We need a push-along scissor lift table for our trade customers: repair shops, warehouses and garden machinery dealers. Their people wheel crates and engines across a yard with 10 mm door sills, then lift them by hand onto a 900 mm bench, and backs are suffering. One person should do the whole job, with no battery or mains, and both hands free to steady the load on the way up. It has to stay put when parked.

It carries 200 kg, and people will set that down over one corner. It mustn't bend for good with 300 kg spread over the top. Top at least 900 x 450 mm, no higher than 400 mm when down, and at least 900 mm when up. A full lift takes a minute at most. Keep the effort to 300 N, the figure people quote from EN 1570-1; if time and effort clash, time wins. It comes down at 0.2 m/s at most, on a squeeze of no more than 100 N, and stops when you let go. Leave 25 mm for fingers between the edge of the lowered top and the frame. Push handle 950 to 1,150 mm high, and the cart must store under a shelf at 550 mm. Empty, 85 kg at most, as two people load it into a van. Plan for 20,000 full lifts, in dust and the odd shower.

We expect to sell 1,500 a year and want a works cost of about €600. We're an ordinary metalworking firm: welding, machining, sheet work, tube work, grinding and painting in house, with foundries, forges, moulders, platers, heat treaters and the usual catalogue suppliers within reach.

The designer's answer:

## What 200 kg asks of a low table

The load is 1,962 N. Over one corner, nearly all of it can land on one roller, so I size the arms for 2.0 kN there. The axles get more: with the top up, the rear rollers stand only 369 mm behind the front hinges, and a load centred 150 mm inside the rear edge puts 1,962 x 682 / 369 = 3.6 kN on them. The hardest moment is the start of the lift, when the scissor is almost flat. I also take a 400 N push at the top of the handle.

## Height is spent from the floor up

Wheel size comes first. To climb a 10 mm sill from rest, a 125 mm wheel needs a push of 0.65 of its load and a 200 mm wheel 0.48. A 250 mm wheel would raise everything by about 50 mm, just past the 400 mm limit. I take 200 mm, fixed in front and on braked swivel castors behind.

The stack is then 242 mm to the castor plate, 8 mm deck, 40 mm rail, 25 mm finger gap, 35 mm track and 2 mm sheet: 352 mm.

## Choosing the lift

| Choice | Alternative | Why it loses |
|---|---|---|
| Single scissor, 800 mm arms | Two stages of shorter arms | Twice the arms and centre pins; one stage already fits under a 930 mm top |
| Foot-pumped hydraulic ram | Screw worked by foot | It holds by itself, so it must be wound down as well |
| Ram eye 53 mm above the arm's centreline | Eye on the centreline | Leverage falls from 78 to 20 mm; the load alone would need 77 kN |
| 40 mm cylinder | 32 mm cylinder | 22.6 kN on 804 mm² is 281 bar |

The arms rise from 4.5° to 62.6°. The pivots' height difference grows from 62.5 to 710 mm, so the top reaches 1,000 mm.

At the start the table moves 10.3 times as far as the ram: 1,962 N x 10.3 = 20.2 kN. Top and arms bring this to about 22.6 kN, or 180 bar on 1,257 mm². The ratio falls to 3.9 at the top.

The front ends of the arms are hinged and the rear ends roll. Load on the top's front hinges tries to lift the lower rollers by the same force, so these run in channels with two flanges.

The top measures 930 x 450 mm. At 1,000 x 500 mm it would weigh 1.7 kg more with its tracks. At 900 mm long, the mitred tracks would leave the hinge beam about 7 mm of lower flange to be welded to; at 930 mm it has all 35 mm.

## Time against effort at the pedal

The ram sweeps 1,257 mm² x 96 mm = 121 ml. A 16 mm plunger on a 36 mm crank swinging 40° moves 24.6 mm and gives 4.9 ml, so a lift takes 25 strokes, or 50 s at 2 s each.

The plunger needs 201 mm² x 18 MPa = 3.6 kN. With the tread 412 mm from the shaft that is 3,600 x 36 / 412 = 315 N, and about 370 N with return spring and friction. Holding 300 N would take 25 x 370 / 300 = 31 strokes, or 62 s. Time wins.

## Coming down under control

A lever on the handle pulls a cable. A 50:17 rocker then pushes a ball off its 4.5 mm seat against 286 N (15.9 mm² x 18 MPa). Springs close it again. A 1 l/min flow valve in the cylinder's floor limits the ram to 13.3 mm/s, so the table does at most 13.3 x 10.3 = 137 mm/s. A relief valve at 207 bar, 115% of the starting pressure, guards the pump.

## A frame that the ram pulls apart

The ram pushes the pump shaft rearward and the arm hinges forward, putting 22 kN of pull into the base, with the shaft 85 mm below the hinges. The rails alone are shallow, so 25 x 25 x 4 tubes run under them and butt onto a solid pump beam. I estimate 147 MPa at that weld. Taken as fatigue class 36, it lasts 2,000,000 x (36/147)³ = 29,000 lifts.

The ram pin bends between its lugs: 11.3 kN x 15 mm / 563 mm³ = 301 MPa, and about 346 MPa at relief pressure. S355 would have no margin, so the pins are quenched and tempered 42CrMo4.

## A handle that folds over the top

The hoop pivots in two brackets. A sprung cross bar sits behind its toes and locks it upright; treading the bar down frees it. A 400 N push on the hoop puts 400 x 670 / 42 = 6.4 kN on the bar, shared by two toes and four bracket cheeks.

The bar lies 112 mm ahead of the pedal's tread, where a long foot could free the handle while pumping. A fixed hood of 5 mm sheet, 110 mm wide, covers it on that side; the other side stays free to tread. With 800 N on its edge the hood sees 800 x 95 / 458 mm³ = 166 MPa, which S235 bears.

## Materials and processes at 1,500 a year

The €600 aim rules out dedicated tooling. A drawing die for the top at, say, €40,000 would add €27 to each cart in the first year; a laser-cut, folded top needs none.

| Pieces | Material | Process and what it asks |
|---|---|---|
| Top, castor deck, end plates, forks, gussets, hood | S235 | Laser, fold, weld, paint; relief cuts at the top's corners |
| Rails, tracks, rail tubes; front, pump and ram beams | S355 | Saw stock sections; square ends, mitred on the tracks |
| Arms; hinge, pump and ram lugs; crank | S355 | Laser; pivot bores finished after welding |
| Bosses, stub axles | S355 | Saw or turn; weldable |
| Pins, latch bar | 42CrMo4 | Turn or saw, zinc plate |
| Rollers, pump barrel | C45 | Turn, zinc plate |
| Ram, plunger | C45 | Turn, grind, hard chrome |
| Cylinder; piston | S355; cast iron | Bore and hone; turn |
| Valve block | S355 | Mill and drill; straight passages from outside |
| Hoop, toes | S355 | Bend tube, cut plate, weld, chrome |
| Bracket cheeks, lever | S235 | Laser, ream, zinc plate |
| Rocker; release pin | 450 HB plate; 16MnCr5 | Laser; turn and harden |

A front fork is an angle with its inner leg welded on, because a U that deep and narrow does not clear the press brake's tools.

Wheels, castors, lined bushes, seals, balls, flow valve, cable parts and fasteners are bought. Springs are coiled to size.

## Order of assembly

1. Weld the hinge lugs to their beams and ream them in line while the ends are open. Then weld, ream and coat the frames, and press in bushes.
2. Build the hydraulic unit on its block, fill it and set the relief valve.
3. Fit castors and wheels. Lay the lower rollers in the rails, lower the scissor between them, and pin rollers and base hinges.
4. Hang the hydraulic unit and crank on the pump shaft, and pin the ram.
5. Slide the top over its rollers and pin it.
6. Add brackets, handle, latch, cable and pedal. Bleed, then test under load.

## Check against the brief

| Target | Verdict |
|---|---|
| One person, no mains, both hands free | No mains and free hands: met by the foot pump. One person: open until the sills below are settled; reaching the load over the hoop is to be tried |
| 200 kg over a corner | To be tested |
| 300 kg spread | Missed: coming down it makes 260 bar, and the ram's parts are sized for 207 |
| Top 900 x 450 mm | Met: 930 x 450 |
| Down 400, up 900 mm | Met: 352 and 1,000 |
| Lift in a minute | To be tested: 50 s at 2 s a stroke |
| 300 N effort | Missed: about 370 N on the first stroke, above 300 N for about six |
| Lowering 0.2 m/s | Met: 0.14 at the fastest point |
| Squeeze 100 N; stops on release | To be tested: about 75 N estimated |
| 25 mm at the top's edge | Not shown: 26 mm under the skirt, less 0.5 mm of roller play and the welding tolerances; add these up and raise the rest posts to suit |
| Handle 950 to 1,150 mm | Met: 1,052 |
| Under a 550 mm shelf | Met: 465 folded |
| 85 kg empty | Missed: about 85.6 kg with oil, and the list below adds to it |
| 20,000 lifts | To be tested; the base weld's 29,000 has no safety factor, and the other welds still need their sums |
| Stays put when parked | Missed: standing on the raised pedal can tip it when empty; brakes to be tested |
| Sills, dust and rain | Sills open: from rest, half of 286 kg on an axle needs 0.48 x 1,400 = 670 N, past my 400 N push; work out the run-up, or ramp the sills. Dust and rain to be tested |
| €600 | Not costed, which must be done before release; stock sections, laser-cut plate and catalogue parts serve it |

Weak spots:

- The relief valve guards against overload only with the table low, and lowering cannot be feathered; the buyer must say whether it should be.
- Under the top, fingers can be pinched: the tie bars close to about 19 mm from the inner arms, and the outer arms to about 1.5 mm from the top's stiffener.
- Nobody may work underneath until the empty table rests on its safety bars.
- The latch bar's hood begins 100 mm ahead of the tread, so pump with the ball of the foot; if a large boot still reaches the bar, the hood must grow. Standing on the raised pedal can tip an empty cart.
- A pedal let fly knocks on the rear plate; its socket needs more clearance there.
- Priming from dry needs a test, and some air left after bleeding will weaken the first strokes.
- The relief screw engages only 12 mm, with 6 mm of wall beside it, but holds only the spring's 146 N.
- The lower rollers' clips go on by feel, so each needs a look with a mirror.
- Fork cheeks and outer arms can be put in the welding jig the wrong way round, until it has pins that refuse them.

To be done before release, none of it yet in the model that follows:

1. Close the scissor in with a bellows; folded, it must leave the 25 mm at the edge.
2. Move the castors back; work out how far for a heavy user on the pedal, with both castors turned forward.
3. Make the cylinder, and all that carries the ram's force, stand 260 bar and, on top of it, the jolt when the lever is let go, which must still be measured. Set on the raised top, 300 kg brings that pressure as it comes down: (2,943 x 10.3 + 2,400) / 1,257 = 26 MPa.
4. Work out what 1 to 3 add, and save that elsewhere, with the 0.6 kg that the cart is already over.

design.py (build123d, millimetres) builds the pieces and their assembly, and ends with product, the parts list, where each made piece names the folder of its shop programs. Part 1 of 3:

FILE: design.py
"""Mobile scissor lift table for 200 kg: foot pump, folding handle, 200 mm wheels. +x is the front."""
from collections import namedtuple
from itertools import accumulate
from math import acos, asin, atan2, cos, degrees, radians, sin, sqrt, tan

from build123d import *


SIDES = (-1, 1)
FLOAT, FRAME_FLOAT = 0.5, 1.2  # side play at pivots, and where one painted weldment fits into another
PLAY = 0.1  # off a pin's diameter
LOOSE, WELD_GAP = 0.5, 0.3  # play in cut slots, and in cut holes for what is welded in
EDGE, ROOT_R = 0.5, 0.6  # chamfer on turned ends, and radius in shoulders that are quenched
LEAD_D, LEAD_L = 2, 3  # taper that a seal is pushed over: on the diameter, long
M8_HOLE, M8_LOOSE = 8.2, 9
POINT = tan(radians(31))  # a drill point's height over its radius

# Platform
TOP_L, TOP_W, TOP_Z, SKIRT, TOP_T, SEAM = 930, 450, 352, 36, 2, 0.4
TOP_X = TOP_L / 2 - 500  # behind, it covers the rollers; in front, the tracks' lower flanges just pass the hinge beam
STIFFENER, STIFFENER_X, HINGE_BEAM = (20, 15, 0), 15, (35, 35, 2)  # wide, high, wall (none in flat bar)
TRACK_H, TRACK_T = 35, 3  # closed, it leaves 25 mm for fingers over the rail
TRACK_L, TRACK_MITRE = 880, 45  # the mitre lets the rollers in

# Base
RAIL_W, RAIL_H, RAIL_T, RAIL_Y, RAIL_Z = 30, 40, 4, 200, 270
REAR_X, FRONT_X, PLATE_T = -500, 392, 6
BASE_LOW, BASE_TOP, RAIL_IN = RAIL_Z - RAIL_H / 2, RAIL_Z + RAIL_H / 2, RAIL_Y - RAIL_W
DECK_L, DECK_W, DECK_T = 140, 630, 8  # the plate that carries both castors
DECK_X, DECK_LOW, CASTOR_X, CASTOR_Y = REAR_X - PLATE_T + DECK_L / 2, BASE_LOW - DECK_T, -434, 260
CASTOR_HOLES = [(x * 105 / 2, y * 80 / 2) for x in SIDES for y in SIDES]  # EN 12532 top plate, 105 x 80 for M10
PUMP_BEAM = (50, 25, 0)
RAIL_TUBE = (25, 25, 4)  # butt-welded to the pump beam, where the base bends most
TUBE_X, TUBE_Y, TUBE_Z = DECK_X + DECK_L / 2 + PUMP_BEAM[0], RAIL_Y - RAIL_TUBE[0] / 2, BASE_LOW - RAIL_TUBE[1] / 2
TUBE_CAP, TUBE_CAP_T = 23, 3  # closes rail tubes and rest posts
FRONT_BEAM = (40, 40, 4)
POST, POST_Y = (25, 25, 2), 45  # carries the closed table
FORK_L, FORK_GAP, FORK_Y, FORK_LOW, FORK_R, CORNER_R, AXLE_HOLE = 80, 64, 225, 78, 8, 10, 12.5
AXLE_X, TUBE_END, FRONT_PLATE_W = FRONT_X - FORK_L / 2, FRONT_X - FORK_L - TUBE_CAP_T, 540
CASTOR_GUSSET_X, FORK_GUSSET_X = -414, 320
OUTRIGGER_L, OUTRIGGER_W, OUTRIGGER_T = 119, 45, 4
OUTRIGGER_SIDE = [(0, 44), (-60, 26), (-OUTRIGGER_L, 21)]  # station, depth
HOOD_W, HOOD_T, HOOD_L, HOOD_H, HOOD_LEG = 110, 5, 95, 63, 70  # over the latch bar, beside the pedal
HOOD_Y, HOOD_Z = 81, 280  # it leaves room to hook on the latch spring, but none for a shoe

# Wheels and castors
WHEEL_R, WHEEL_W, TREAD_BLOCKS, SLEEVE_D = 100, 52, 30, 20
TRAIL, SWIVELS, CROWN_Z, BRAKE_AT, BRAKE_SWING = 55, (32, 0), 227, (-64, 0, 208), 5

# Scissor
ARM_L, ARM_H, ARM_T, ARM_TAPER, EYE_R, PIN_D = 800, 50, 10, 210, 16, 16
INNER_Y, OUTER_Y = 88, 135  # 37 mm for fingers between the arms, and 30 between arm and rail
LUG_T, LUG_REACH = 6, RAIL_H / 2
BOSS_D, BOSS_L, BUSH_D, BUSH_L, ROLLER_L = 30, OUTER_Y - INNER_Y - 2 * FLOAT, 18, 20, 26
MAIN_D, MAIN_BUSH_D = 18, 20  # ram pin and pump shaft, which carry the ram's 23 kN
HINGE_BOSS, HINGE_EYE_R = (25, BUSH_L), 18
BASE_FORK, TOP_FORK = (wide + 2 * (FRAME_FLOAT + LUG_T) for wide in (BUSH_L, ARM_T))  # over a pair of hinge lugs
ROLLER_D, TRACK_ROLLER_D = RAIL_H - 2 * (RAIL_T + LOOSE), TRACK_H - 2 * (TRACK_T + LOOSE)
HINGE_X, TRACK_Z = FRONT_X - FRONT_BEAM[0] - LUG_REACH, TOP_Z - TOP_T - TRACK_H / 2
CLOSED = degrees(asin((TRACK_Z - RAIL_Z) / ARM_L))
ROLLER_X, ROLLER_Y = HINGE_X - ARM_L * cos(radians(CLOSED)), 163
ROLLER_BOSS = (25, ROLLER_Y - FLOAT - OUTER_Y - ARM_T / 2)
MIDDLE = Pos((HINGE_X + ROLLER_X) / 2, 0, (RAIL_Z + TRACK_Z) / 2)
INNER, OUTER = MIDDLE * Rot(0, CLOSED, 0), MIDDLE * Rot(0, -CLOSED, 0)
TIE, TIE_PLACES = (30, 8, 0), ((-200, 0, -16.5), (240, 0, 16.5))
SAFETY_L, SAFETY_H, SAFETY_X = 330, 25, -350
RAM_BEAM, RAM_BEAM_X, WELD_LAND, LUG_RIM = (50, 50, 4), 353, 5, 8
RAM_LUG_X, RAM_LUG_Y, RAM_LUG_Z = 315, 20, 53  # high, and near the hinge, so that the first stroke is not much harder than the rest
STUB_D, SADDLE, SPIGOT_L, CROSS_TUBE_D, CROSS_TUBE_T, INNER_GAP = 25, 6, 20, 30, 3, 2 * INNER_Y - ARM_T
POST_TOP = TRACK_Z - CROSS_TUBE_D / 2 - TUBE_CAP_T

# Hydraulic unit, measured from the pump shaft along the ram
PUMP = Pos(-314, 0, 185)
RAM_EYE = (INNER * Pos(RAM_LUG_X, 0, RAM_LUG_Z)).position
REACH = RAM_EYE - PUMP.position
SLOPE = degrees(atan2(REACH.Z, REACH.X))
UNIT = PUMP * Rot(0, -SLOPE, 0)
BLOCK_X, BLOCK_END, BLOCK_Y, BLOCK_LOW, BLOCK_TOP = 165, 225, 37.5, -55, 45
STRAP_L, STRAP_H, STRAP_T = 205, 24, 10
PUMP_LUG_Y = BLOCK_Y + STRAP_T + FRAME_FLOAT + ARM_T / 2
BORE, ROD_D, PLUNGER_D, FINE = 40, 25, 16, 1.5  # FINE: pitch of the large threads
CYLINDER_D, CYLINDER_L, CYLINDER_THREAD, POCKET_X, COPPER_D, COPPER_T = 50, 155, 19, 205, 47, 2
VENT_D, VENT_Z, MOUTH_L = 2, CYLINDER_L - CYLINDER_THREAD - 2, 24  # rod side to reservoir; it lies in the wider mouth, where the piston's seal goes in untouched
TANK_D, TANK_T, RECESS, GASKET, FILLER_D, FILLER_Z = 70, 2, 3, 1.6, 8, 105  # takes 185 ml of ISO VG 32 oil, 40 of them to spare
TANK_X, CYLINDER_END = BLOCK_END - RECESS + GASKET, POCKET_X + COPPER_T + CYLINDER_L
RAM_L, HEAD_D, HEAD_L, RAM_END, PISTON_L, NUT_AF = 260, 28, 57.5, 16, 56, 50  # HEAD_L: from the ram's shoulder to its pin
PLUNGER_Z, BARREL_THREAD, BARREL_OUT, CAP_BORE, RELIEF_BORE = -35, 24, 62.5, 16.5, 3
BARREL_FLATS = (27, 12)  # across, long
VALVE_X, VALVE_Z, RELEASE_BORE, RELEASE_MOUTH = 191, -29, 4.5, 9.2  # release valve, clear of the straps' welds
CHECK_X, CHECK_Z, INLET_SEAT, OUTLET_SEAT = 211, -41, -4.5, 6  # the pump's two balls
RELIEF_X, RELIEF_Y, RELIEF_SEAT, RELIEF_SCREW_Z = 179, -5, -1, 33
RELIEF_THREAD, RELIEF_CHAMBER, RELIEF_SCREW_L, RELIEF_NUT_H = 16, 14, 25, 10  # the chamber lets in the chuck of the throat's drill
SUCTION_Y, OUTLET_Y, PLUG_WASHER_T, BLANK_WASHER_T, SPOT_DEPTH = -10, 12.5, 1.5, 1, 1
G14, G14_PITCH = 13.16, 1.337  # ISO 228 G1/4, for the lowering valve
ROCKER_AT, ROCKER_SHORT, ROCKER_LONG, ROCKER_R = (208, -60, VALVE_Z), 17, 50, 7
WIRE_SIDE = 7  # the cable's wire runs this far beside the middle of rocker and lever, through nipples that swivel in them
TAB_AT = (112, ROCKER_AT[1] - ROCKER_LONG, VALVE_Z + WIRE_SIDE)

# Polyurethane seals: bore, outside, height, width of the groove
PISTON_CUP, PLUNGER_CUP = (BORE - 10, BORE, 6, 7), (PLUNGER_D, PLUNGER_D + 6, 4, 4.5)
ROD_WIPER, PLUNGER_WIPER = (ROD_D, ROD_D + 8, 4.5, 5), (PLUNGER_D, PLUNGER_D + 6, 3.6, 4)

# Turned pieces: (diameter, length) from z = 0 up, a taper with its last diameter; O-ring grooves to BS 4518
CYLINDER = [(CYLINDER_D - 2.5, 4), (CYLINDER_D, CYLINDER_L - 4)]
CYLINDER_BORE = [(BORE, CYLINDER_L - LEAD_L - MOUTH_L), (BORE, LEAD_L, BORE + LEAD_D), (BORE + LEAD_D, MOUTH_L)]
BLOCK_POCKET = [(COPPER_D + 0.4, 1.5), (CYLINDER_D + 1, 4.5), (CYLINDER_D, BLOCK_END - RECESS - POCKET_X - 6), (TANK_D + 0.4, RECESS)]  # the first step centres the copper washer
TOP_NUT = [(TANK_D - 2 * TANK_T - 0.4, 6), (TANK_D + 3, 19), (58, 16)]
TOP_NUT_BORE = [(CYLINDER_D, 12), (CYLINDER_D + 1, 4), (ROD_D, 10), (ROD_D + 5, 4), (ROD_D, 4), ROD_WIPER[1::2], (ROD_D + 4, 2)]
NUT_X = CYLINDER_END - TOP_NUT_BORE[0][1] - TOP_NUT_BORE[1][1]  # the nut tightens on the cylinder's end
TANK_L = NUT_X + TOP_NUT[0][1] - GASKET - TANK_X
RAM = [(12, 16), (9.5, 2), (ROD_D - PLAY - LEAD_D, LEAD_L, ROD_D - PLAY), (ROD_D - PLAY, RAM_L - LEAD_L), (9.5, 2), (12, 16)]
RAM_HEAD = [(20, 4, HEAD_D), (HEAD_D, RAM_END + HEAD_L - 4)]
PISTON = [(BORE - 2, 3), PISTON_CUP[::3], (BORE - PLAY, 14), (BORE - 2, PISTON_L - 24)]
RAM_TAP, RAM_DRILL = 20.5, 25  # in piston and ram head
STROKE = CYLINDER_END + RAM_L + HEAD_L - REACH.length
BARREL = [(30, BARREL_OUT), (BARREL_THREAD - 2, 2), (BARREL_THREAD, 10)]
BARREL_BORE = [(PLUNGER_D + 3, 1.5), PLUNGER_WIPER[1::2], (PLUNGER_D, 7.5), PLUNGER_CUP[1::2], (PLUNGER_D, BARREL_OUT - 5.5)]
PLUNGER = [(22, 24), (PLUNGER_D - 0.05, 88), (PLUNGER_D - 0.05, LEAD_L, PLUNGER_D - LEAD_D)]  # trodden down, it nearly meets the port's floor and leaves little room for air
SPRING_CAP = [(42, 4), (31, 5)]
RELEASE_PIN = [(13, 3), (7.95, 25), (5.4, 2.2), (7.95, 5.8), (4.5, 9), (2.2, 11)]  # at rest its nose is 1 mm off the ball
RELIEF_PAD = [(RELIEF_CHAMBER - LOOSE, 3), (8.5, 4)]

# Pedal
CRANK_R, CRANK_T, PEDAL_SWING, LINK_L, LINK_R, LINK_T = 36, 12, 40, 62, 10, 6  # 25 strokes for the lift, 370 N with friction to start 200 kg
LINK_BUSH_D, HORN_H, HORN_TIP = 12, 58, 10
HUB_L, PLUNGER_FLATS = 2 * (BLOCK_Y - FRAME_FLOAT), (CRANK_T, 2 * LINK_R + 1)
CRANK_PIN = Vector(0, 0, -CRANK_R).rotate(Axis.Y, PEDAL_SWING / 2)
PLUNGER_PIN = Vector(CRANK_PIN.X + sqrt(LINK_L**2 - (PLUNGER_Z - CRANK_PIN.Z) ** 2), 0, PLUNGER_Z)
CAP_X = PLUNGER_PIN.X - LINK_R + PLUNGER[0][1]
SOCKET, SOCKET_L, SOCKET_BOLT = (25, 25, 4), 60, 32
SOCKET_AT = Pos(-201, 0, 54) * Rot(0, 40, 0)  # from the pump shaft; the socket runs along its -x
PEDAL_D, PEDAL_R, TREAD_D, TREAD_L = 16, 32, 26, 90
PEDAL_PATH = list(accumulate([Vector(-2, 0, 0), Vector(-82, 0, 0), Vector(-126, 0, 0).rotate(Axis.Y, -26), Vector(0, 130, 0)]))
BUFFER_X, BUFFER_H = -485, 8

# Handle, measured from its pivot
PIVOT, LEAN, FOLD = Pos(-574, 0, 369), 4, 93.9
HANDLE = PIVOT * Rot(0, -LEAN, 0)
HOOP_D, HOOP_T, HOOP_Y, HOOP_R, HOOP_FOOT, KNEE_Z, KNEE, HOOP_UPPER = 25, 2, 210, 75, 30, 502, 25, 194
LEG = [Vector(0, 0, -HOOP_FOOT), *accumulate([Vector(0, 0, KNEE_Z), Vector(0, 0, HOOP_UPPER).rotate(Axis.Y, -KNEE)])]
HOOP_PATH = [p + (0, s * HOOP_Y, 0) for s in SIDES for p in LEG[::-s]]
PANEL_W, PANEL_H, PANEL_T, PANEL_Z, PANEL_PITCH, PILOT_D = 444, 298, 1.2, 213, 139, 3.3
PANEL_SCREWS = [(s * HOOP_Y, PANEL_Z + k * PANEL_PITCH) for s in SIDES for k in (-1, 0, 1)]
CHEEK_T, FOOT, FOOT_L, FOOT_X, FOOT_PITCH = 4, (26, 10), 86, -8, 56
OUTRIGGER_HOLES = [(PIVOT.position.X + FOOT_X - REAR_X + PLATE_T + s * FOOT_PITCH / 2, 0) for s in SIDES]
LATCH_D, LATCH_L, LATCH_R, LATCH_ANGLE, LATCH_TRAVEL = 10, 462, 42, 21, 18
PIVOT_D, STOP_D, STOP_R, STOP_ANGLE = 8, 10, 44.5, -26
TOE_R, RAMP_ANGLE, CATCH_TAPER = 50, 30, 5  # the ramp pushes the latch bar within this angle of its slot
CHEEK_IN, CHEEK_OUT = HOOP_Y - FOOT[0] / 2 - CHEEK_T, HOOP_Y + FOOT[0] / 2 + CHEEK_T
ROLL_PIN_D, LATCH_SPRING_Y = 3, CHEEK_IN - 8
ROLL_PIN_YS = [s * (LATCH_SPRING_Y + y) for s in SIDES for y in (-2.5, 6)]  # they keep bar and springs in place
# Lowering lever: x inboard from the right leg, y up that leg, z forward
GRIP = HANDLE * Pos(0, -HOOP_Y, KNEE_Z) * Rot(0, -KNEE, 0) * Plane.YZ.location
LEVER_AT, LEVER_Z, LEVER_ARM, LEVER_SWING, LEVER_STOP = (48, 124), 9, 20, 24, 14
MOUNT_T, MOUNT_FOOT, MOUNT_FOOT_W, MOUNT_REACH, ADJUSTER_Z = 3, 92, 26, -7, LEVER_Z - WIRE_SIDE
CABLE_X, GUIDE_D, GUIDE_T, GUIDE_L, GUIDE_ZS = LEVER_AT[0] - LEVER_ARM, 10, 1.5, 12, (150, 440)
MOUNT = [(CABLE_X + MOUNT_FOOT_W / 2, 102), (58, 112), (58, 146), (14, 146), (-5, 119), (-5, 102), (CABLE_X - MOUNT_FOOT_W / 2, 102)]
WINDOW_D, WINDOW_AT = 20, (CABLE_X, LEVER_AT[1] + 4)  # room in the mount for the nipple's clip

# Headed pins, from quenched and tempered bar, fitted with grease: diameter, grip. Their grooves take DIN 6799 clips
HEAD, TAIL = 3, 3
CLIPS = {18: (12, 23, 1.3), 16: (12, 23, 1.3), 10: (8, 16, 1), 8: (6, 12, 0.7), 6: (4, 9, 0.7)}  # groove, outside, thickness
BASE_PIN = (PIN_D, BASE_FORK + FRAME_FLOAT)
HINGE_PIN = (PIN_D, TOP_FORK + FRAME_FLOAT)
CENTRE_PIN = (PIN_D, OUTER_Y - INNER_Y + ARM_T + FRAME_FLOAT)
ROLLER_PIN = (PIN_D, ARM_T + ROLLER_BOSS[1] + ROLLER_L + 2 * FLOAT)
SAFETY_PIN = (10, ARM_T + PLATE_T + 2 * FLOAT)
RAM_PIN = (MAIN_D, 2 * RAM_LUG_Y + ARM_T + FRAME_FLOAT)
PUMP_SHAFT = (MAIN_D, 2 * (PUMP_LUG_Y + FRAME_FLOAT) + ARM_T)
LINK_PIN = (10, CRANK_T + 2 * LINK_T + 2 * FLOAT)
STOP_PIN = (STOP_D, CHEEK_OUT - CHEEK_IN + FLOAT)
ROCKER_PIN = (6, 3 * PLATE_T + 3 * FLOAT)
LEVER_PIN = (6, MOUNT_T + PLATE_T + 2 * FLOAT)
NIPPLE = (6, PLATE_T + FLOAT, 2 * WIRE_SIDE - PLATE_T)  # bought, with a long head that clamps the wire
STUB_SPIGOT = (CROSS_TUBE_D - 2 * CROSS_TUBE_T - WELD_GAP, SPIGOT_L)  # in the cross tube, which takes the stub's bending
STUB_AXLE = (PIN_D, ROLLER_L + FLOAT, ROLLER_Y - (INNER_GAP + FLOAT) / 2)  # of S355, as its long head is welded to arm and tube
PIVOT_PIN = [(12, HEAD), (PIVOT_D - PLAY, STOP_PIN[1]), (6, 0.75), (PIVOT_D - PLAY, 5.75), (6, 2), (PIVOT_D - PLAY, TAIL)]  # the second groove takes a latch spring's loop


def rise(ball, hole):
    """How far a ball's centre stands off the edge of the hole that it sits on."""
    return sqrt(ball**2 - hole**2) / 2


# Springs: wire, outside, active coils, free length, fitted length
INLET_BALL_Y, OUTLET_BALL_Y, RELIEF_BALL_Z = INLET_SEAT + rise(6, 4.5), OUTLET_SEAT + rise(10, 8), RELIEF_SEAT + rise(5, RELIEF_BORE)
RELEASE_SEAT = OUTLET_BALL_Y - rise(10, RELEASE_BORE)  # so that outlet and release ball take the same spring
PAD_Z, PLUG_L, RELEASE_Y = RELIEF_BALL_Z + rise(5, RELIEF_BORE), 12, ROCKER_AT[1] + ROCKER_R
INLET_SPRING_Y, CHECK_SPRING_Y, PORT_Y = INLET_BALL_Y + rise(6, 4.5), OUTLET_BALL_Y + rise(10, 7.6), BLOCK_Y - SPOT_DEPTH
INLET_SPRING = (0.35, 5.2, 6, 7, OUTLET_BALL_Y - rise(10, 4.5) - INLET_SPRING_Y)
PUMP_SPRING = (4, 40, 10, 138, BLOCK_X - CAP_X - SPRING_CAP[0][1])
CHECK_SPRING = (0.7, 9, 9, 18, PORT_Y + PLUG_WASHER_T - PLUG_L - CHECK_SPRING_Y)  # light, so that the pump drives its air out past the outlet ball
RELIEF_SPRING = (2, 13, 5, 33, RELIEF_SCREW_Z - PAD_Z - RELIEF_PAD[0][1])  # set to open at 207 bar, 115% of the pressure that starts the rated load
RELEASE_SPRING = (1.4, 12, 3, 16, -BLOCK_Y - RELEASE_Y - RELEASE_PIN[0][1])
LATCH_WIRE = 1.2
UPPER_HOOK, LOWER_HOOK = (PIVOT_PIN[4][0] + LATCH_WIRE) / 2, -LATCH_R - (LATCH_D + LATCH_WIRE) / 2
LATCH_SPRING = (LATCH_WIRE, 13, 12, 39, UPPER_HOOK - LOWER_HOOK)

# Oil ways of the valve block. Copper washers lie on spot faces or on its machined ends; the check and release balls sit on the edges of reamed holes
Way = namedtuple("Way", "mouth to d depth thread tapped spot point reamed", defaults=(0, 0, 0, POINT, False))
BARREL_PORT = Way((BLOCK_X, 0, PLUNGER_Z), (1, 0, 0), BARREL_THREAD - FINE, 16, BARREL_THREAD, 13, point=0)
CHECK_PORT, RELEASE_PORT = (((x, BLOCK_Y, z), (0, -1, 0)) for x, z in ((CHECK_X, CHECK_Z), (VALVE_X, VALVE_Z)))
SIDE_WAYS = [
    Way(*CHECK_PORT, 12.5, BLOCK_Y - OUTLET_SEAT, 14, 14, spot=20, point=0),  # outlet chamber
    Way(*RELEASE_PORT, 12.5, BLOCK_Y - RELEASE_SEAT, 14, 14, spot=20, point=0),  # release chamber
    Way(*CHECK_PORT, 8, BLOCK_Y - INLET_SEAT - 1.75 * POINT, reamed=True),  # inlet chamber
    Way(*CHECK_PORT, 4.5, BLOCK_Y - SUCTION_Y, reamed=True),  # inlet throat
    Way(*RELEASE_PORT, RELEASE_BORE, 42, reamed=True),  # release throat
]
BOTTOM_WAYS = [
    Way((VALVE_X, OUTLET_Y, BLOCK_LOW), (0, 0, 1), 5, -BLOCK_LOW - 4, 6, 10, spot=13),  # riser, through the release chamber to the lowering valve
    Way((CHECK_X, SUCTION_Y, BLOCK_LOW), (0, 0, 1), 5, VALVE_Z - BLOCK_LOW, 6, 10, spot=13),  # suction to inlet throat
]

JIG_WAYS = [
    Way((BLOCK_END, OUTLET_Y, CHECK_Z), (-1, 0, 0), 5, BLOCK_END - VALVE_X, 6, 12),  # outlet chamber to riser
    Way((RELIEF_X, RELIEF_Y, BLOCK_TOP), (0, 0, -1), RELIEF_CHAMBER, BLOCK_TOP - RELIEF_SEAT - (RELIEF_CHAMBER - RELIEF_BORE) / 2 * POINT, RELIEF_THREAD, 15),  # relief chamber
    Way((RELIEF_X, RELIEF_Y, 3), (0, 0, -1), RELIEF_BORE, 30),  # relief throat, from the chamber's floor to the barrel
    Way((POCKET_X, OUTLET_Y, 0), (-1, 0, 0), 11.8, 27, G14, 10),  # lowering valve, in the cylinder's floor
    Way((BLOCK_X + BARREL_PORT.depth, 0, CHECK_Z), (1, 0, 0), 4, CHECK_X - BLOCK_X - BARREL_PORT.depth),  # barrel to inlet chamber
    Way((BLOCK_END - RECESS, SUCTION_Y, VALVE_Z), (-1, 0, 0), 4, BLOCK_END - RECESS - VALVE_X),  # suction, and return from the release
    Way((BLOCK_END - RECESS, RELIEF_Y, 28.5), (-1, 0, 0), 4, BLOCK_END - RECESS - RELIEF_X),  # relief to reservoir
]
RELEASE_GUIDE = Way((VALVE_X, -BLOCK_Y, VALVE_Z), (0, 1, 0), 8, 35, reamed=True)

OIL_WAYS = [*SIDE_WAYS, *BOTTOM_WAYS, *JIG_WAYS, RELEASE_GUIDE, BARREL_PORT]
PITCHES = {6: 1, 8: 1.25, 16: 2, G14: G14_PITCH}  # the other threads are FINE

# The lift ends where the piston meets the top nut; further strokes open the relief valve
TO_PUMP, TO_EYE = (p - Vector(HINGE_X, 0, RAIL_Z) for p in (PUMP.position, RAM_EYE))
LIFT = degrees(acos((TO_PUMP.length**2 + TO_EYE.length**2 - (REACH.length + STROKE) ** 2) / (2 * TO_PUMP.length * TO_EYE.length))) - TO_PUMP.get_angle(TO_EYE)
SAFETY_DROP = RAIL_Z + (ARM_L / 2 + SAFETY_X) * sin(radians(CLOSED + LIFT)) - BASE_LOW - SAFETY_H / 2
SAFETY_SWING = 180 - CLOSED - LIFT + degrees(asin(SAFETY_DROP / (SAFETY_L - SAFETY_H / 2)))


def below(r, angle):
    """A sketch point at r under the origin, swung rearward by angle."""
    return Vector(0, -r).rotate(Axis.Z, -angle)


def contour(steps):
    """The (radius, z) corners of a row of diameters."""
    points, z = [], 0
    for d, length, *taper in steps:
        points += [(d / 2, z), ((taper[0] if taper else d) / 2, z + length)]
        z += length
    return list(dict.fromkeys(points))


def pin_steps(d, grip, head=HEAD):
    groove, _, thickness = CLIPS[d]
    return [(d + 4, head), (d - PLAY, grip), (groove, thickness + 0.05), (d - PLAY, TAIL)]


def turned(steps, bore=0, edge=EDGE):
    """A round piece along z, chamfered at ends that have no taper; bore is a diameter or a row of them."""
    length = sum(step[1] for step in steps)
    with BuildPart() as piece:
        with BuildSketch(Plane.XZ):
            Polygon(*contour(steps), *contour(bore if isinstance(bore, list) else [(bore, length)])[::-1], align=None)
        revolve(axis=Axis.Z)
        if edge and (ends := [k for k in (0, -1) if len(steps[k]) == 2]):
            rims = piece.edges().filter_by(GeomType.CIRCLE).group_by(Axis.Z)
            chamfer([rim for k in ends for rim in rims[k]], edge)
    return piece.part


def sawn(section, length):
    """Flat bar or box tube along x, about its middle."""
    w, h, wall = section
    with BuildPart() as piece:
        with BuildSketch(Plane.YZ):
            if wall:
                RectangleRounded(w, h, 1.5 * wall)
                RectangleRounded(w - 2 * wall, h - 2 * wall, wall / 2, mode=Mode.SUBTRACT)
            else:
                Rectangle(w, h)
        extrude(amount=length / 2, both=True)
    return piece.part


def holes(d, *points):
    with Locations(*points):
        Circle(d / 2, mode=Mode.SUBTRACT)


def outline(*points, radius=0):
    """A polygon in the open sketch, with rounded corners."""
    shape = Polygon(*points, align=None, mode=Mode.PRIVATE).face()
    add(shape.fillet_2d(radius, shape.vertices()) if radius else shape)


# ---------------------------------------------------------------- base
def make_rail(length=FRONT_X - REAR_X, web=RAIL_H, flange=RAIL_W, wall=RAIL_T):
    with BuildPart() as rail:
        with BuildSketch(Plane.YZ):
            Rectangle(web, flange, align=(Align.CENTER, Align.MIN))
            with Locations((0, wall)):
                Rectangle(web - 2 * wall, flange, align=(Align.CENTER, Align.MIN), mode=Mode.SUBTRACT)
        extrude(amount=length / 2, both=True)
    return rail.part


def make_rail_tube():
    return sawn(RAIL_TUBE, TUBE_END - TUBE_X)


def make_front_beam():
    return sawn(FRONT_BEAM, 2 * RAIL_IN)


def make_pump_beam():
    return sawn(PUMP_BEAM, 2 * RAIL_Y)


def make_rest_post():
    return sawn(POST, POST_TOP - BASE_LOW)


def make_tube_cap():
    with BuildPart() as cap:
        with BuildSketch():
            RectangleRounded(TUBE_CAP, TUBE_CAP, 2)
        extrude(amount=TUBE_CAP_T)
    return cap.part


def make_castor_deck():
    with BuildPart() as deck:
        with BuildSketch():
            RectangleRounded(DECK_L, DECK_W, 5)
            holes(11, *[(x + CASTOR_X - DECK_X, y + s * CASTOR_Y) for x, y in CASTOR_HOLES for s in SIDES])
            holes(6, (BUFFER_X - DECK_X, 0))  # M6 for the pedal's buffer
        extrude(amount=DECK_T)
    return deck.part


def make_rear_plate():
    half = DECK_W / 2 - 5
    with BuildPart() as plate:
        with BuildSketch(Plane.YZ):
            outline((-half, 0), (half, 0), (half, 4), (HOOP_Y + OUTRIGGER_W / 2, RAIL_H), (-HOOP_Y - OUTRIGGER_W / 2, RAIL_H), (-half, 4))
        extrude(amount=PLATE_T)
    return plate.part


def make_front_plate():
    with BuildPart() as plate:
        with BuildSketch(Plane.YZ):
            RectangleRounded(FRONT_PLATE_W, RAIL_H + PLATE_T, 4, align=(Align.CENTER, Align.MAX))
        extrude(amount=PLATE_T)
    return plate.part


def make_castor_gusset(reach=DECK_W / 2 - 5 - RAIL_Y):
    with BuildPart() as gusset:
        with BuildSketch(Plane.YZ):
            outline((0, 0), (reach, 0), (reach, 4), (4, RAIL_H - 2), (0, RAIL_H - 2))
        extrude(amount=PLATE_T / 2, both=True)
    return gusset.part


def make_fork_gusset():
    return make_castor_gusset(FORK_Y + FORK_GAP / 2 - FORK_R - RAIL_Y)


def make_fork_cheek(top=BASE_LOW - PLATE_T):
    with BuildPart() as cheek:
        with BuildSketch(Plane.XZ) as side:
            with Locations((0, FORK_LOW)):
                Rectangle(FORK_L, top - FORK_LOW, align=(Align.CENTER, Align.MIN))
            fillet(side.vertices().group_by(Axis.Y)[0], CORNER_R)
            holes(AXLE_HOLE, (0, WHEEL_R))
        extrude(amount=PLATE_T / 2, both=True)
    return cheek.part


def make_fork_angle():
    # Top and outer leg of a front fork; the U is too deep for the brake, so the inner leg is welded on
    outside, bend = FORK_GAP / 2 + PLATE_T, FORK_R + PLATE_T
    with BuildPart() as fork:
        with BuildSketch(Plane.YZ):
            with Locations((outside - bend, BASE_LOW - bend)):
                Circle(bend)
                Circle(FORK_R, mode=Mode.SUBTRACT)
                Rectangle(bend, bend, align=Align.MIN, mode=Mode.INTERSECT)
            with Locations((outside - bend, BASE_LOW)):
                Rectangle(FORK_Y + outside - bend - RAIL_IN, PLATE_T, align=Align.MAX)
        extrude(amount=FORK_L / 2, both=True)
        with Locations((0, outside - PLATE_T / 2)):
            add(make_fork_cheek(BASE_LOW - bend))
    return fork.part


def make_outrigger():
    t = OUTRIGGER_T
    with BuildPart() as arm:
        with BuildSketch(Plane.YZ):
            RectangleRounded(OUTRIGGER_W, 100, 2 * t, align=(Align.CENTER, Align.MAX))
            offset(amount=-t, mode=Mode.SUBTRACT)
        extrude(amount=-OUTRIGGER_L)
        with BuildSketch(Plane.XZ) as side:
            outline((0, 0), (-OUTRIGGER_L, 0), *[(x, -depth) for x, depth in OUTRIGGER_SIDE[::-1]])
            fillet(side.vertices().group_by(Axis.X)[0].sort_by(Axis.Y)[0], CORNER_R)
        extrude(amount=OUTRIGGER_W, both=True, mode=Mode.INTERSECT)
        with Locations(*OUTRIGGER_HOLES):
            Hole(M8_LOOSE / 2)
    return arm.part


def make_latch_hood():
    """Keeps a foot on the pedal off the latch bar; the bar's other side stays free to tread."""
    t, leg, top = HOOD_T, HOOD_LEG, HOOD_H
    with BuildPart() as hood:
        with BuildSketch(Plane.XZ) as side:
            outline((0, 0), (0, t), (t - leg, t), (t - leg, top), (-HOOD_L, top), (-HOOD_L, top - t), (-leg, top - t), (-leg, 0))
            for corner, r in (((t - leg, t), t), ((-leg, top - t), t), ((-leg, 0), 2 * t), ((t - leg, top), 2 * t)):
                fillet(side.vertices().sort_by_distance(corner)[0], r)
        extrude(amount=HOOD_W / 2, both=True)
    return hood.part


def make_pump_lug():
    deck, beam = DECK_LOW - PUMP.position.Z, BASE_LOW - PUMP_BEAM[1] - PUMP.position.Z
    front = TUBE_X - PUMP.position.X
    rear = front - PUMP_BEAM[0]
    with BuildPart() as lug:
        with BuildSketch(Plane.XZ) as side:
            outline((-8, -22), (18, -22), (18, deck), (front, deck), (front, beam), (rear, beam), (rear, deck), (-120, deck), (-120, deck - 6))
            fillet(side.vertices().group_by(Axis.Y)[0], 14)
            holes(MAIN_D, (0, 0))
        extrude(amount=ARM_T / 2, both=True)
    return lug.part


def make_hinge_lug():
    with BuildPart() as lug:
        with BuildSketch(Plane.XZ):
            Circle(EYE_R)
            Rectangle(LUG_REACH, 2 * EYE_R, align=(Align.MIN, Align.CENTER))
            holes(PIN_D, (0, 0))
        extrude(amount=LUG_T / 2, both=True)
    return lug.part


# ---------------------------------------------------------------- scissor and platform
def make_inner_arm():
    """Deepest at the ram beam; its rear end is a saddle for the stub axle."""
    end, half = ARM_L / 2, RAM_BEAM[0] / 2 + WELD_LAND
    with BuildPart() as arm:
        with BuildSketch(Plane.XZ):
            with Locations((end, 0)):
                Circle(HINGE_EYE_R)
            eye = below(HINGE_EYE_R, -150) + (end, 0)
            edge = [(SADDLE - end, EYE_R), (0, ARM_H / 2), (RAM_BEAM_X - half, half), (RAM_BEAM_X + half, half), (eye.X, eye.Y)]
            outline(*[(x, -z) for x, z in edge], *edge[::-1])
            for x, d in ((-end, STUB_D), (0, BOSS_D), (end, HINGE_BOSS[0])):
                holes(d + WELD_GAP, (x, 0))
        extrude(amount=ARM_T / 2, both=True)
    return arm.part


def make_outer_arm():
    end, wide = ARM_L / 2, ARM_L / 2 - ARM_TAPER
    with BuildPart() as arm:
        with BuildSketch(Plane.XZ):
            SlotCenterToCenter(ARM_L, 2 * EYE_R)
            edge = [(end, EYE_R), (wide, ARM_H / 2), (-wide, ARM_H / 2), (-end, EYE_R)]
            outline(*edge, *[(-x, -z) for x, z in edge])
            holes(PIN_D, (-end, 0), (0, 0), (end, 0))
            holes(SAFETY_PIN[0], (SAFETY_X, 0))
        extrude(amount=ARM_T / 2, both=True)
    return arm.part


def make_ram_beam():
    return sawn(RAM_BEAM, INNER_GAP)


def make_ram_lug():
    """It goes right round the beam, so that all four walls take its torque."""
    x, z, (w, h, wall) = RAM_BEAM_X - RAM_LUG_X, -RAM_LUG_Z, RAM_BEAM
    front, low = x + w / 2 + LUG_RIM, z - h / 2 - LUG_RIM
    with BuildPart() as lug:
        with BuildSketch(Plane.XZ) as side:
            Circle(EYE_R)
            outline(below(EYE_R, 75), (x - w / 2 - LUG_RIM, low), (front, low), (front, z + h / 2 + LUG_RIM), below(EYE_R, -150))
            fillet(side.vertices().sort_by_distance((0, 0))[-3:], CORNER_R)
            with Locations((x, z)):
                RectangleRounded(w + WELD_GAP, h + WELD_GAP, wall, mode=Mode.SUBTRACT)
            holes(MAIN_D, (0, 0))
        extrude(amount=ARM_T / 2, both=True)
    return lug.part


def make_hinge_boss():
    return turned([HINGE_BOSS], BUSH_D, 0)


def make_centre_boss():
    return turned([(BOSS_D, BOSS_L)], BUSH_D, 0)


def make_roller_boss():
    return turned([ROLLER_BOSS], PIN_D, 0)


def make_cross_tube():
    return turned([(CROSS_TUBE_D, INNER_GAP)], CROSS_TUBE_D - 2 * CROSS_TUBE_T, 0)


def make_stub_axle():
    return turned([STUB_SPIGOT, (STUB_D, STUB_AXLE[2]), *pin_steps(*STUB_AXLE)[1:]])


def make_tie_bar():
    return sawn(TIE, 2 * OUTER_Y - ARM_T)


def make_roller():
    return turned([(ROLLER_D, ROLLER_L)], BUSH_D)


def make_track_roller():
    return turned([(TRACK_ROLLER_D, ROLLER_L)], BUSH_D)


def make_safety_bar():
    """Thrown back, it lies on the pump beam by its weight; as the table comes down it slides against the rear plate."""
    with BuildPart() as bar:
        with BuildSketch(Plane.XZ):
            with Locations(((SAFETY_L - SAFETY_H / 2) / 2, 0)):
                SlotOverall(SAFETY_L + SAFETY_H / 2, SAFETY_H)
            holes(SAFETY_PIN[0] + LOOSE, (0, 0))
        extrude(amount=PLATE_T / 2, both=True)
    return bar.part


def make_safety_pin():
    return turned(pin_steps(*SAFETY_PIN))


def make_base_pin():
    return turned(pin_steps(*BASE_PIN))


def make_hinge_pin():
    return turned(pin_steps(*HINGE_PIN))


def make_centre_pin():
    return turned(pin_steps(*CENTRE_PIN))


def make_roller_pin():
    return turned(pin_steps(*ROLLER_PIN))


def make_ram_pin():
    return turned(pin_steps(*RAM_PIN))


def make_platform():
    t, down = TOP_T, (Align.CENTER, Align.CENTER, Align.MAX)
    with BuildPart() as top:
        Box(TOP_L, TOP_W, SKIRT, align=down)
        fillet(top.edges().group_by(Axis.Z)[-1], 2 * t)
        with BuildPart(Plane.XY.offset(-t), mode=Mode.SUBTRACT) as room:
            Box(TOP_L - 2 * t, TOP_W - 2 * t, SKIRT, align=down)
            fillet(room.edges().group_by(Axis.Z)[-1], t)
        with GridLocations(TOP_L, TOP_W, 2, 2):
            Box(4 * t, 4 * t, 2 * t, align=down, mode=Mode.SUBTRACT)  # bend reliefs; they and the seams below are welded shut and dressed
        with GridLocations(TOP_L, TOP_W - 2 * t - SEAM, 2, 2):
            Box(4 * t, SEAM, SKIRT, align=down, mode=Mode.SUBTRACT)
    return top.part


def make_track():
    with BuildPart() as track:
        add(make_rail(TRACK_L + TRACK_H, TRACK_H, TRACK_H, TRACK_T))
        for s in SIDES:
            split(bisect_by=Plane((s * TRACK_L / 2, 0, 0), z_dir=(-s, tan(radians(TRACK_MITRE)), 0)))
    return track.part


def make_hinge_beam():
    return sawn(HINGE_BEAM, 2 * RAIL_IN)


def make_stiffener():
    return sawn(STIFFENER, 2 * RAIL_IN)


# ---------------------------------------------------------------- hydraulic unit
def drilled(way):
    """A blind hole in the open part, with its thread, spot face and drill point."""
    up = (Align.CENTER, Align.CENTER, Align.MIN)
    with Locations(Plane(way.mouth, z_dir=way.to)):
        for d, depth in ((way.d, way.depth), (way.thread, way.tapped), (way.spot, SPOT_DEPTH)):
            if d:
                Cylinder(d / 2, depth, align=up, mode=Mode.SUBTRACT)
        if way.point:
            with Locations((0, 0, way.depth)):
                Cone(way.d / 2, 0, way.d / 2 * way.point, align=up, mode=Mode.SUBTRACT)


def make_valve_block():
    with BuildPart() as block:
        with Locations((BLOCK_X, -BLOCK_Y, BLOCK_LOW)):
            Box(BLOCK_END - BLOCK_X, 2 * BLOCK_Y, BLOCK_TOP - BLOCK_LOW, align=Align.MIN)
        with Locations(Plane.YZ.offset(POCKET_X)):
            add(turned(BLOCK_POCKET, edge=0), mode=Mode.SUBTRACT)
        for way in OIL_WAYS:
            drilled(way)
        with Locations(Plane.XZ.offset(BLOCK_Y) * Pos(VALVE_X, VALVE_Z)):
            CounterSinkHole(1, RELEASE_MOUTH / 2, 10, 60)  # lead-in for the release pin's seal
    return block.part


def make_strap():
    with BuildPart() as strap:
        with BuildSketch(Plane.XZ):
            Circle(EYE_R)
            Rectangle(STRAP_L, STRAP_H, align=(Align.MIN, Align.CENTER))
            holes(MAIN_D, (0, 0))
        extrude(amount=STRAP_T / 2, both=True)
    return strap.part


def make_rocker_lug():
    with BuildPart() as lug:
        with BuildSketch():
            Circle(9)
            Rectangle(18, -ROCKER_AT[1] - BLOCK_Y, align=(Align.CENTER, Align.MIN))
            holes(ROCKER_PIN[0], (0, 0))
        extrude(amount=PLATE_T / 2, both=True)
    return lug.part


def make_cable_tab():
    """It holds the cable's sheath in line with the rocker's nipple, and swings with the unit."""
    strap, middle, r = -TAB_AT[1] - BLOCK_Y - STRAP_T, -TAB_AT[2], STRAP_H / 2
    with BuildPart() as tab:
        with BuildSketch(Plane.YZ):
            Circle(r)
            outline(below(r, -20), (strap, middle - r), (strap, middle + r), below(r, 160))
            holes(6, (0, 0))  # M6 for the cable adjuster
        extrude(amount=PLATE_T)
    return tab.part


def make_rocker():
    """A bell crank: the cable pulls its long arm, its short arm pushes the release pin, its heel rests on the block."""
    heel = -ROCKER_AT[1] - BLOCK_Y
    with BuildPart() as rocker:
        with BuildSketch():
            SlotCenterPoint((-ROCKER_SHORT / 2, 0), (0, 0), 2 * ROCKER_R)
            SlotCenterPoint((0, -ROCKER_LONG / 2), (0, 0), 2 * ROCKER_R)
            outline((0, 0), (ROCKER_R, -12), (15, heel), (9, heel), (0, ROCKER_R))
            holes(ROCKER_PIN[0], (0, 0), (0, -ROCKER_LONG))
        extrude(amount=PLATE_T / 2, both=True)
    return rocker.part


def make_rocker_pin():
    return turned(pin_steps(*ROCKER_PIN))


def make_cylinder():
    with BuildPart() as tube:
        add(turned(CYLINDER, CYLINDER_BORE))
        with Locations(Plane.YZ.offset(-CYLINDER_D / 2) * Pos(0, VENT_Z)):
            Hole(VENT_D / 2, 8)
    return tube.part


def make_reservoir():
    with BuildPart() as tube:
        add(turned([(TANK_D, TANK_L)], TANK_D - 2 * TANK_T, 0))
        with Locations(Plane.YZ.offset(-TANK_D / 2) * Pos(0, FILLER_Z)):
            Hole(FILLER_D / 2, 8)
    return tube.part

def make_top_nut():
    with BuildPart() as nut:
        add(turned(TOP_NUT, TOP_NUT_BORE))
        with BuildSketch(nut.faces().sort_by(Axis.Z)[-1]):
            Circle(TANK_D)
            RegularPolygon(NUT_AF / 2, 6, major_radius=False, mode=Mode.SUBTRACT)
        extrude(amount=-TOP_NUT[-1][1], mode=Mode.SUBTRACT)
    return nut.part


def make_ram():
    return turned(RAM)


def ram_socket(z):
    """The tapped hole for an end of the ram, in the open part's top face."""
    drilled(Way((0, 0, z), (0, 0, -1), RAM[0][0] - FINE, RAM_DRILL, RAM[0][0], RAM_TAP))


def make_ram_head():
    with BuildPart() as head:
        add(turned(RAM_HEAD))
        ram_socket(RAM_END + HEAD_L)
        with Locations(Plane.XZ * Pos(0, RAM_END)):
            Hole(MAIN_BUSH_D / 2)
    return head.part


def make_piston():
    with BuildPart() as piston:
        add(turned(PISTON))
        ram_socket(PISTON_L)
    return piston.part

def flats(across, length):
    """Two flats on the lower end of the open part."""
    with GridLocations(0, across + 10, 1, 2):
        Box(40, 10, 2 * length, mode=Mode.SUBTRACT)


def make_pump_barrel():
    with BuildPart() as barrel:
        add(turned(BARREL, BARREL_BORE))
        flats(*BARREL_FLATS)
    return barrel.part


def make_plunger():
    with BuildPart() as plunger:
        add(turned(PLUNGER))
        flats(*PLUNGER_FLATS)
        with Locations(Plane.XZ * Pos(0, LINK_R)):
            Hole(LINK_PIN[0] / 2)
    return plunger.part


def make_spring_cap():
    return turned(SPRING_CAP, CAP_BORE, 0)


def make_release_pin():
    with BuildPart() as pin:
        add(turned(RELEASE_PIN))
        _, head, _, _, land, neck, _ = pin.faces().filter_by(Plane.XY).sort_by(Axis.Z)
        fillet([shoulder.inner_wires()[0].edge() for shoulder in (head, land, neck)], ROOT_R)
    return pin.part


def make_relief_pad():
    return turned(RELIEF_PAD, RELIEF_BORE, 0)


def spring(wire, outside, coils, free, fitted):
    return turned([(outside, fitted)], outside - 2 * wire, 0)


def make_pump_spring():
    return spring(*PUMP_SPRING)


def make_inlet_spring():
    return spring(*INLET_SPRING)


def make_check_spring():
    return spring(*CHECK_SPRING)


def make_relief_spring():
    return spring(*RELIEF_SPRING)


def make_release_spring():
    return spring(*RELEASE_SPRING)


# ---------------------------------------------------------------- pedal
def make_pump_shaft():
    return turned(pin_steps(*PUMP_SHAFT))


def make_crank():
    """At rest its back lies on the buffer; trodden down, its horn meets the pump beam."""
    beam = TUBE_X - PUMP.position.X
    pin, pad, under = below(CRANK_R, PEDAL_SWING / 2 - SLOPE), DECK_LOW - BUFFER_H - PUMP.position.Z, -SOCKET[1] / 2
    seat = [(SOCKET_AT * Pos(x, 0, z)).position for x, z in ((0, under + 6), (0, under), (-45, under), (-45, under - 8))]
    with BuildPart() as crank:
        with BuildSketch(Plane.XZ):
            Circle(24)
            with Locations(pin):
                Circle(11)
            outline((0, 14), (-60, 20), (-155, pad), (-190, pad), *[(p.X, p.Z) for p in seat], (-208, 18), (-80, -10),
                    pin + below(11, 24), pin + below(11, -66), below(24, -66))
            outline(*[Vector(p).rotate(Axis.Z, -PEDAL_SWING) for p in ((beam, 0), (22, 0), (beam + HORN_TIP, HORN_H), (beam, HORN_H))])
            holes(BOSS_D + WELD_GAP, (0, 0))
            holes(LINK_BUSH_D, pin)
        extrude(amount=CRANK_T / 2, both=True)
    return crank.part


def make_crank_hub():
    return turned([(BOSS_D, HUB_L)], MAIN_BUSH_D, 0)


def make_pedal_socket():
    with BuildPart() as socket:
        with Locations((-SOCKET_L / 2, 0)):
            add(sawn(SOCKET, SOCKET_L))
        with Locations(Plane.XZ * Pos(-SOCKET_BOLT, 0)):
            Hole(M8_HOLE / 2)
    return socket.part


def bent(corners, radius, d, wall=0):
    """Rod or tube through the given corners."""
    with BuildPart() as piece:
        with BuildLine() as path:
            FilletPolyline(*corners, radius=radius)
        with BuildSketch(Plane(corners[0], z_dir=corners[1] - corners[0])):
            Circle(d / 2)
            if wall:
                Circle(d / 2 - wall, mode=Mode.SUBTRACT)
        sweep(path=path.wire())
    return piece.part


def make_pedal_rod():
    with BuildPart() as rod:
        add(bent(PEDAL_PATH, PEDAL_R, PEDAL_D))
        with Locations(Plane.XZ * Pos(-SOCKET_BOLT, 0)):
            Hole(M8_HOLE / 2)
    return rod.part


def make_link():
    with BuildPart() as link:
        with BuildSketch(Plane.XZ):
            SlotCenterPoint((LINK_L / 2, 0), (0, 0), 2 * LINK_R)
            holes(LINK_PIN[0], (0, 0), (LINK_L, 0))
        extrude(amount=LINK_T / 2, both=True)
    return link.part


def make_link_pin():
    return turned(pin_steps(*LINK_PIN))


# ---------------------------------------------------------------- handle
def make_hoop():
    with BuildPart() as hoop:
        add(bent(HOOP_PATH, HOOP_R, HOOP_D, HOOP_T))
        with Locations(Plane.XZ):
            Hole(PIVOT_D / 2)
        with Locations(*[Plane.YZ.offset(HOOP_D / 2) * Pos(*p) for p in PANEL_SCREWS]):
            Hole(PILOT_D / 2, 5)
    return hoop.part


def make_toe():
    """Welded into the foot of each leg: its back catches on the latch bar; its front is a ramp that leads the bar in, and rests on the stop pin."""
    flank, ramp = LATCH_ANGLE + LEAN - CATCH_TAPER, radians(RAMP_ANGLE)
    catch = below(LATCH_R, LATCH_ANGLE + LEAN) + below(LATCH_D / 2 + PLAY, flank - 90)
    with BuildPart() as toe:
        with BuildSketch(Plane.XZ):
            outline((9, -HOOP_FOOT), (9, -15), (-9, -15), (-9, -HOOP_FOOT), catch - below(6, flank), catch + below(20, flank), (30, -60), (30, -HOOP_FOOT))
            Circle(TOE_R, mode=Mode.INTERSECT)
            with Locations(below(STOP_R * tan(ramp), STOP_ANGLE + LEAN + 90)):
                Circle(STOP_R / cos(ramp) - STOP_D / 2, mode=Mode.INTERSECT)
        extrude(amount=ARM_T / 2, both=True)
    return toe.part


def make_panel():
    with BuildPart() as panel:
        with BuildSketch(Plane.YZ):
            with Locations((0, PANEL_Z)):
                RectangleRounded(PANEL_W, PANEL_H, 3)
            holes(5, *PANEL_SCREWS)
        extrude(amount=PANEL_T)
    return panel.part


def make_bracket_cheek():
    rear, front, low = FOOT_X - FOOT_L / 2, FOOT_X + FOOT_L / 2, BASE_TOP - PIVOT.position.Z
    with BuildPart() as cheek:
        with BuildSketch(Plane.XZ) as side:
            outline((rear, low), (front, low), (front, -27), (10, 14), (-17, 14), (rear, -27))
            fillet(side.vertices().sort_by(Axis.Y)[2:], 12)
            SlotCenterPoint(below(LATCH_R + LATCH_TRAVEL / 2, LATCH_ANGLE), below(LATCH_R + LOOSE / 2, LATCH_ANGLE), LATCH_D + LOOSE, mode=Mode.SUBTRACT)
            holes(PIVOT_D, (0, 0))
            holes(STOP_D, below(STOP_R, STOP_ANGLE))
            holes(5, (-40, -38))
        extrude(amount=CHEEK_T / 2, both=True)
    return cheek.part


def make_bracket_foot():
    with BuildPart() as foot:
        with BuildSketch():
            Rectangle(FOOT_L, FOOT[0])
            holes(8, *[(s * FOOT_PITCH / 2, 0) for s in SIDES])
        extrude(amount=FOOT[1])
    return foot.part


def make_latch_bar():
    with BuildPart() as bar:
        Cylinder(LATCH_D / 2, LATCH_L)
        with Locations(*[Plane.YZ * Pos(0, y) for y in ROLL_PIN_YS]):
            Hole(ROLL_PIN_D / 2)
    return bar.part


def make_latch_spring():
    """Its loops go round the pivot pin and the latch bar."""
    wire, outside, *_, fitted = LATCH_SPRING
    loop = outside - wire
    with BuildPart() as piece:
        with BuildSketch(Plane.XZ):
            SlotCenterPoint((0, fitted / 2), (0, loop / 2), loop)
            holes(loop - wire, (0, loop / 2), (0, fitted - loop / 2))
        extrude(amount=wire / 2, both=True)
        with Locations((0, 0, loop)):
            add(ring(loop - wire, outside, fitted - 2 * loop))
    return piece.part


def make_pivot_pin():
    return turned(PIVOT_PIN)


def make_stop_pin():
    return turned(pin_steps(*STOP_PIN))


def make_cable_guide():
    return turned([(GUIDE_D, GUIDE_L)], GUIDE_D - 2 * GUIDE_T, 0)


def make_cable_eye():
    return make_cable_guide()  # keeps the cable above the castor


def make_lever_mount():
    t, back = MOUNT_T, HOOP_D / 2
    with BuildPart() as mount:
        with BuildSketch(Plane.XY.offset(back)):
            outline(*MOUNT)
            holes(LEVER_PIN[0], LEVER_AT, Vector(LEVER_AT) + (0, LEVER_STOP))
            holes(WINDOW_D, WINDOW_AT)
        extrude(amount=t)
        with BuildSketch(Plane.YZ.offset(CABLE_X)) as foot:
            top = MOUNT[0][1]
            outline((MOUNT_FOOT, MOUNT_REACH), (MOUNT_FOOT + t, MOUNT_REACH), (MOUNT_FOOT + t, back), (top, back), (top, back + t), (MOUNT_FOOT, back + t))
            fillet(foot.vertices().sort_by_distance((MOUNT_FOOT + t, back))[0], t)
            fillet(foot.vertices().sort_by_distance((MOUNT_FOOT, back + t))[0], 2 * t)
        extrude(amount=MOUNT_FOOT_W / 2, both=True)
        with Locations(Plane.XZ * Pos(CABLE_X, ADJUSTER_Z, -MOUNT_FOOT)):
            Hole(3, 2 * t)
    return mount.part


def make_lever():
    """At rest its slot meets the upper pin; squeezed, its back lies on the foot of the mount."""
    back = [Vector(MOUNT_FOOT_W / 2 - LEVER_ARM, y).rotate(Axis.Z, LEVER_SWING) for y in (-10, -85)]
    with BuildPart() as lever:
        with BuildSketch():
            outline((-LEVER_ARM - 8, -7), *back, (41, -75), (12, -4), (9, 22), (-12, 22), (-LEVER_ARM - 8, 6), radius=5)
            holes(LEVER_PIN[0], (0, 0), (-LEVER_ARM, 0))
            with BuildLine(mode=Mode.PRIVATE):
                swing = CenterArc((0, 0), LEVER_STOP, 91.2, LEVER_SWING + 2)
            SlotArc(swing, LEVER_PIN[0] + LOOSE, mode=Mode.SUBTRACT)
        extrude(amount=PLATE_T / 2, both=True)
    return lever.part


def make_lever_pin():
    return turned(pin_steps(*LEVER_PIN))


# ---------------------------------------------------------------- bought parts
def make_wheel():
    half, rim = WHEEL_W / 2, 70
    with BuildPart() as wheel:
        with BuildSketch(Plane.XZ) as section:
            side = [(SLEEVE_D / 2 + 0.05, half + 3), (22, half + 3), (26, half - 7), (rim - 10, half - 7), (rim - 6, half - 1), (rim, half - 1), (rim + 1, half - 3), (rim + 9, half), (WHEEL_R, half)]
            outline(*[(r, -z) for r, z in side], *side[::-1])
            fillet(section.vertices().group_by(Axis.X)[-1], 15)
            with Locations((WHEEL_R, -6), (WHEEL_R, 6)):
                Rectangle(7, 3, mode=Mode.SUBTRACT)
        revolve(axis=Axis.Z)
        for s in SIDES:
            with BuildSketch(Plane.XY.offset(s * 6)):
                with PolarLocations(WHEEL_R, TREAD_BLOCKS, s * 90 / TREAD_BLOCKS):
                    Rectangle(12, 6)
            extrude(amount=s * half, mode=Mode.SUBTRACT)
            with BuildSketch(Plane.XY.offset(s * 3)):
                with PolarLocations(44, 6, 30):
                    Trapezoid(36, 26, 70, rotation=90)
            extrude(amount=s * half, mode=Mode.SUBTRACT)
    return wheel.part


def make_castor_plate():
    with BuildPart() as plate:
        with BuildSketch(Plane.XY.offset(DECK_LOW)):
            RectangleRounded(135, 110, 12)
            holes(11, *CASTOR_HOLES)
        extrude(amount=-5)
        with BuildSketch(Plane.XY.offset(DECK_LOW)):
            Circle(42)
        extrude(amount=CROWN_Z - DECK_LOW)
        with Locations((0, 0, CROWN_Z - 8.1)):
            add(turned([(30, 4), (19.9, 5)], edge=0))  # kingpin
    return plate.part
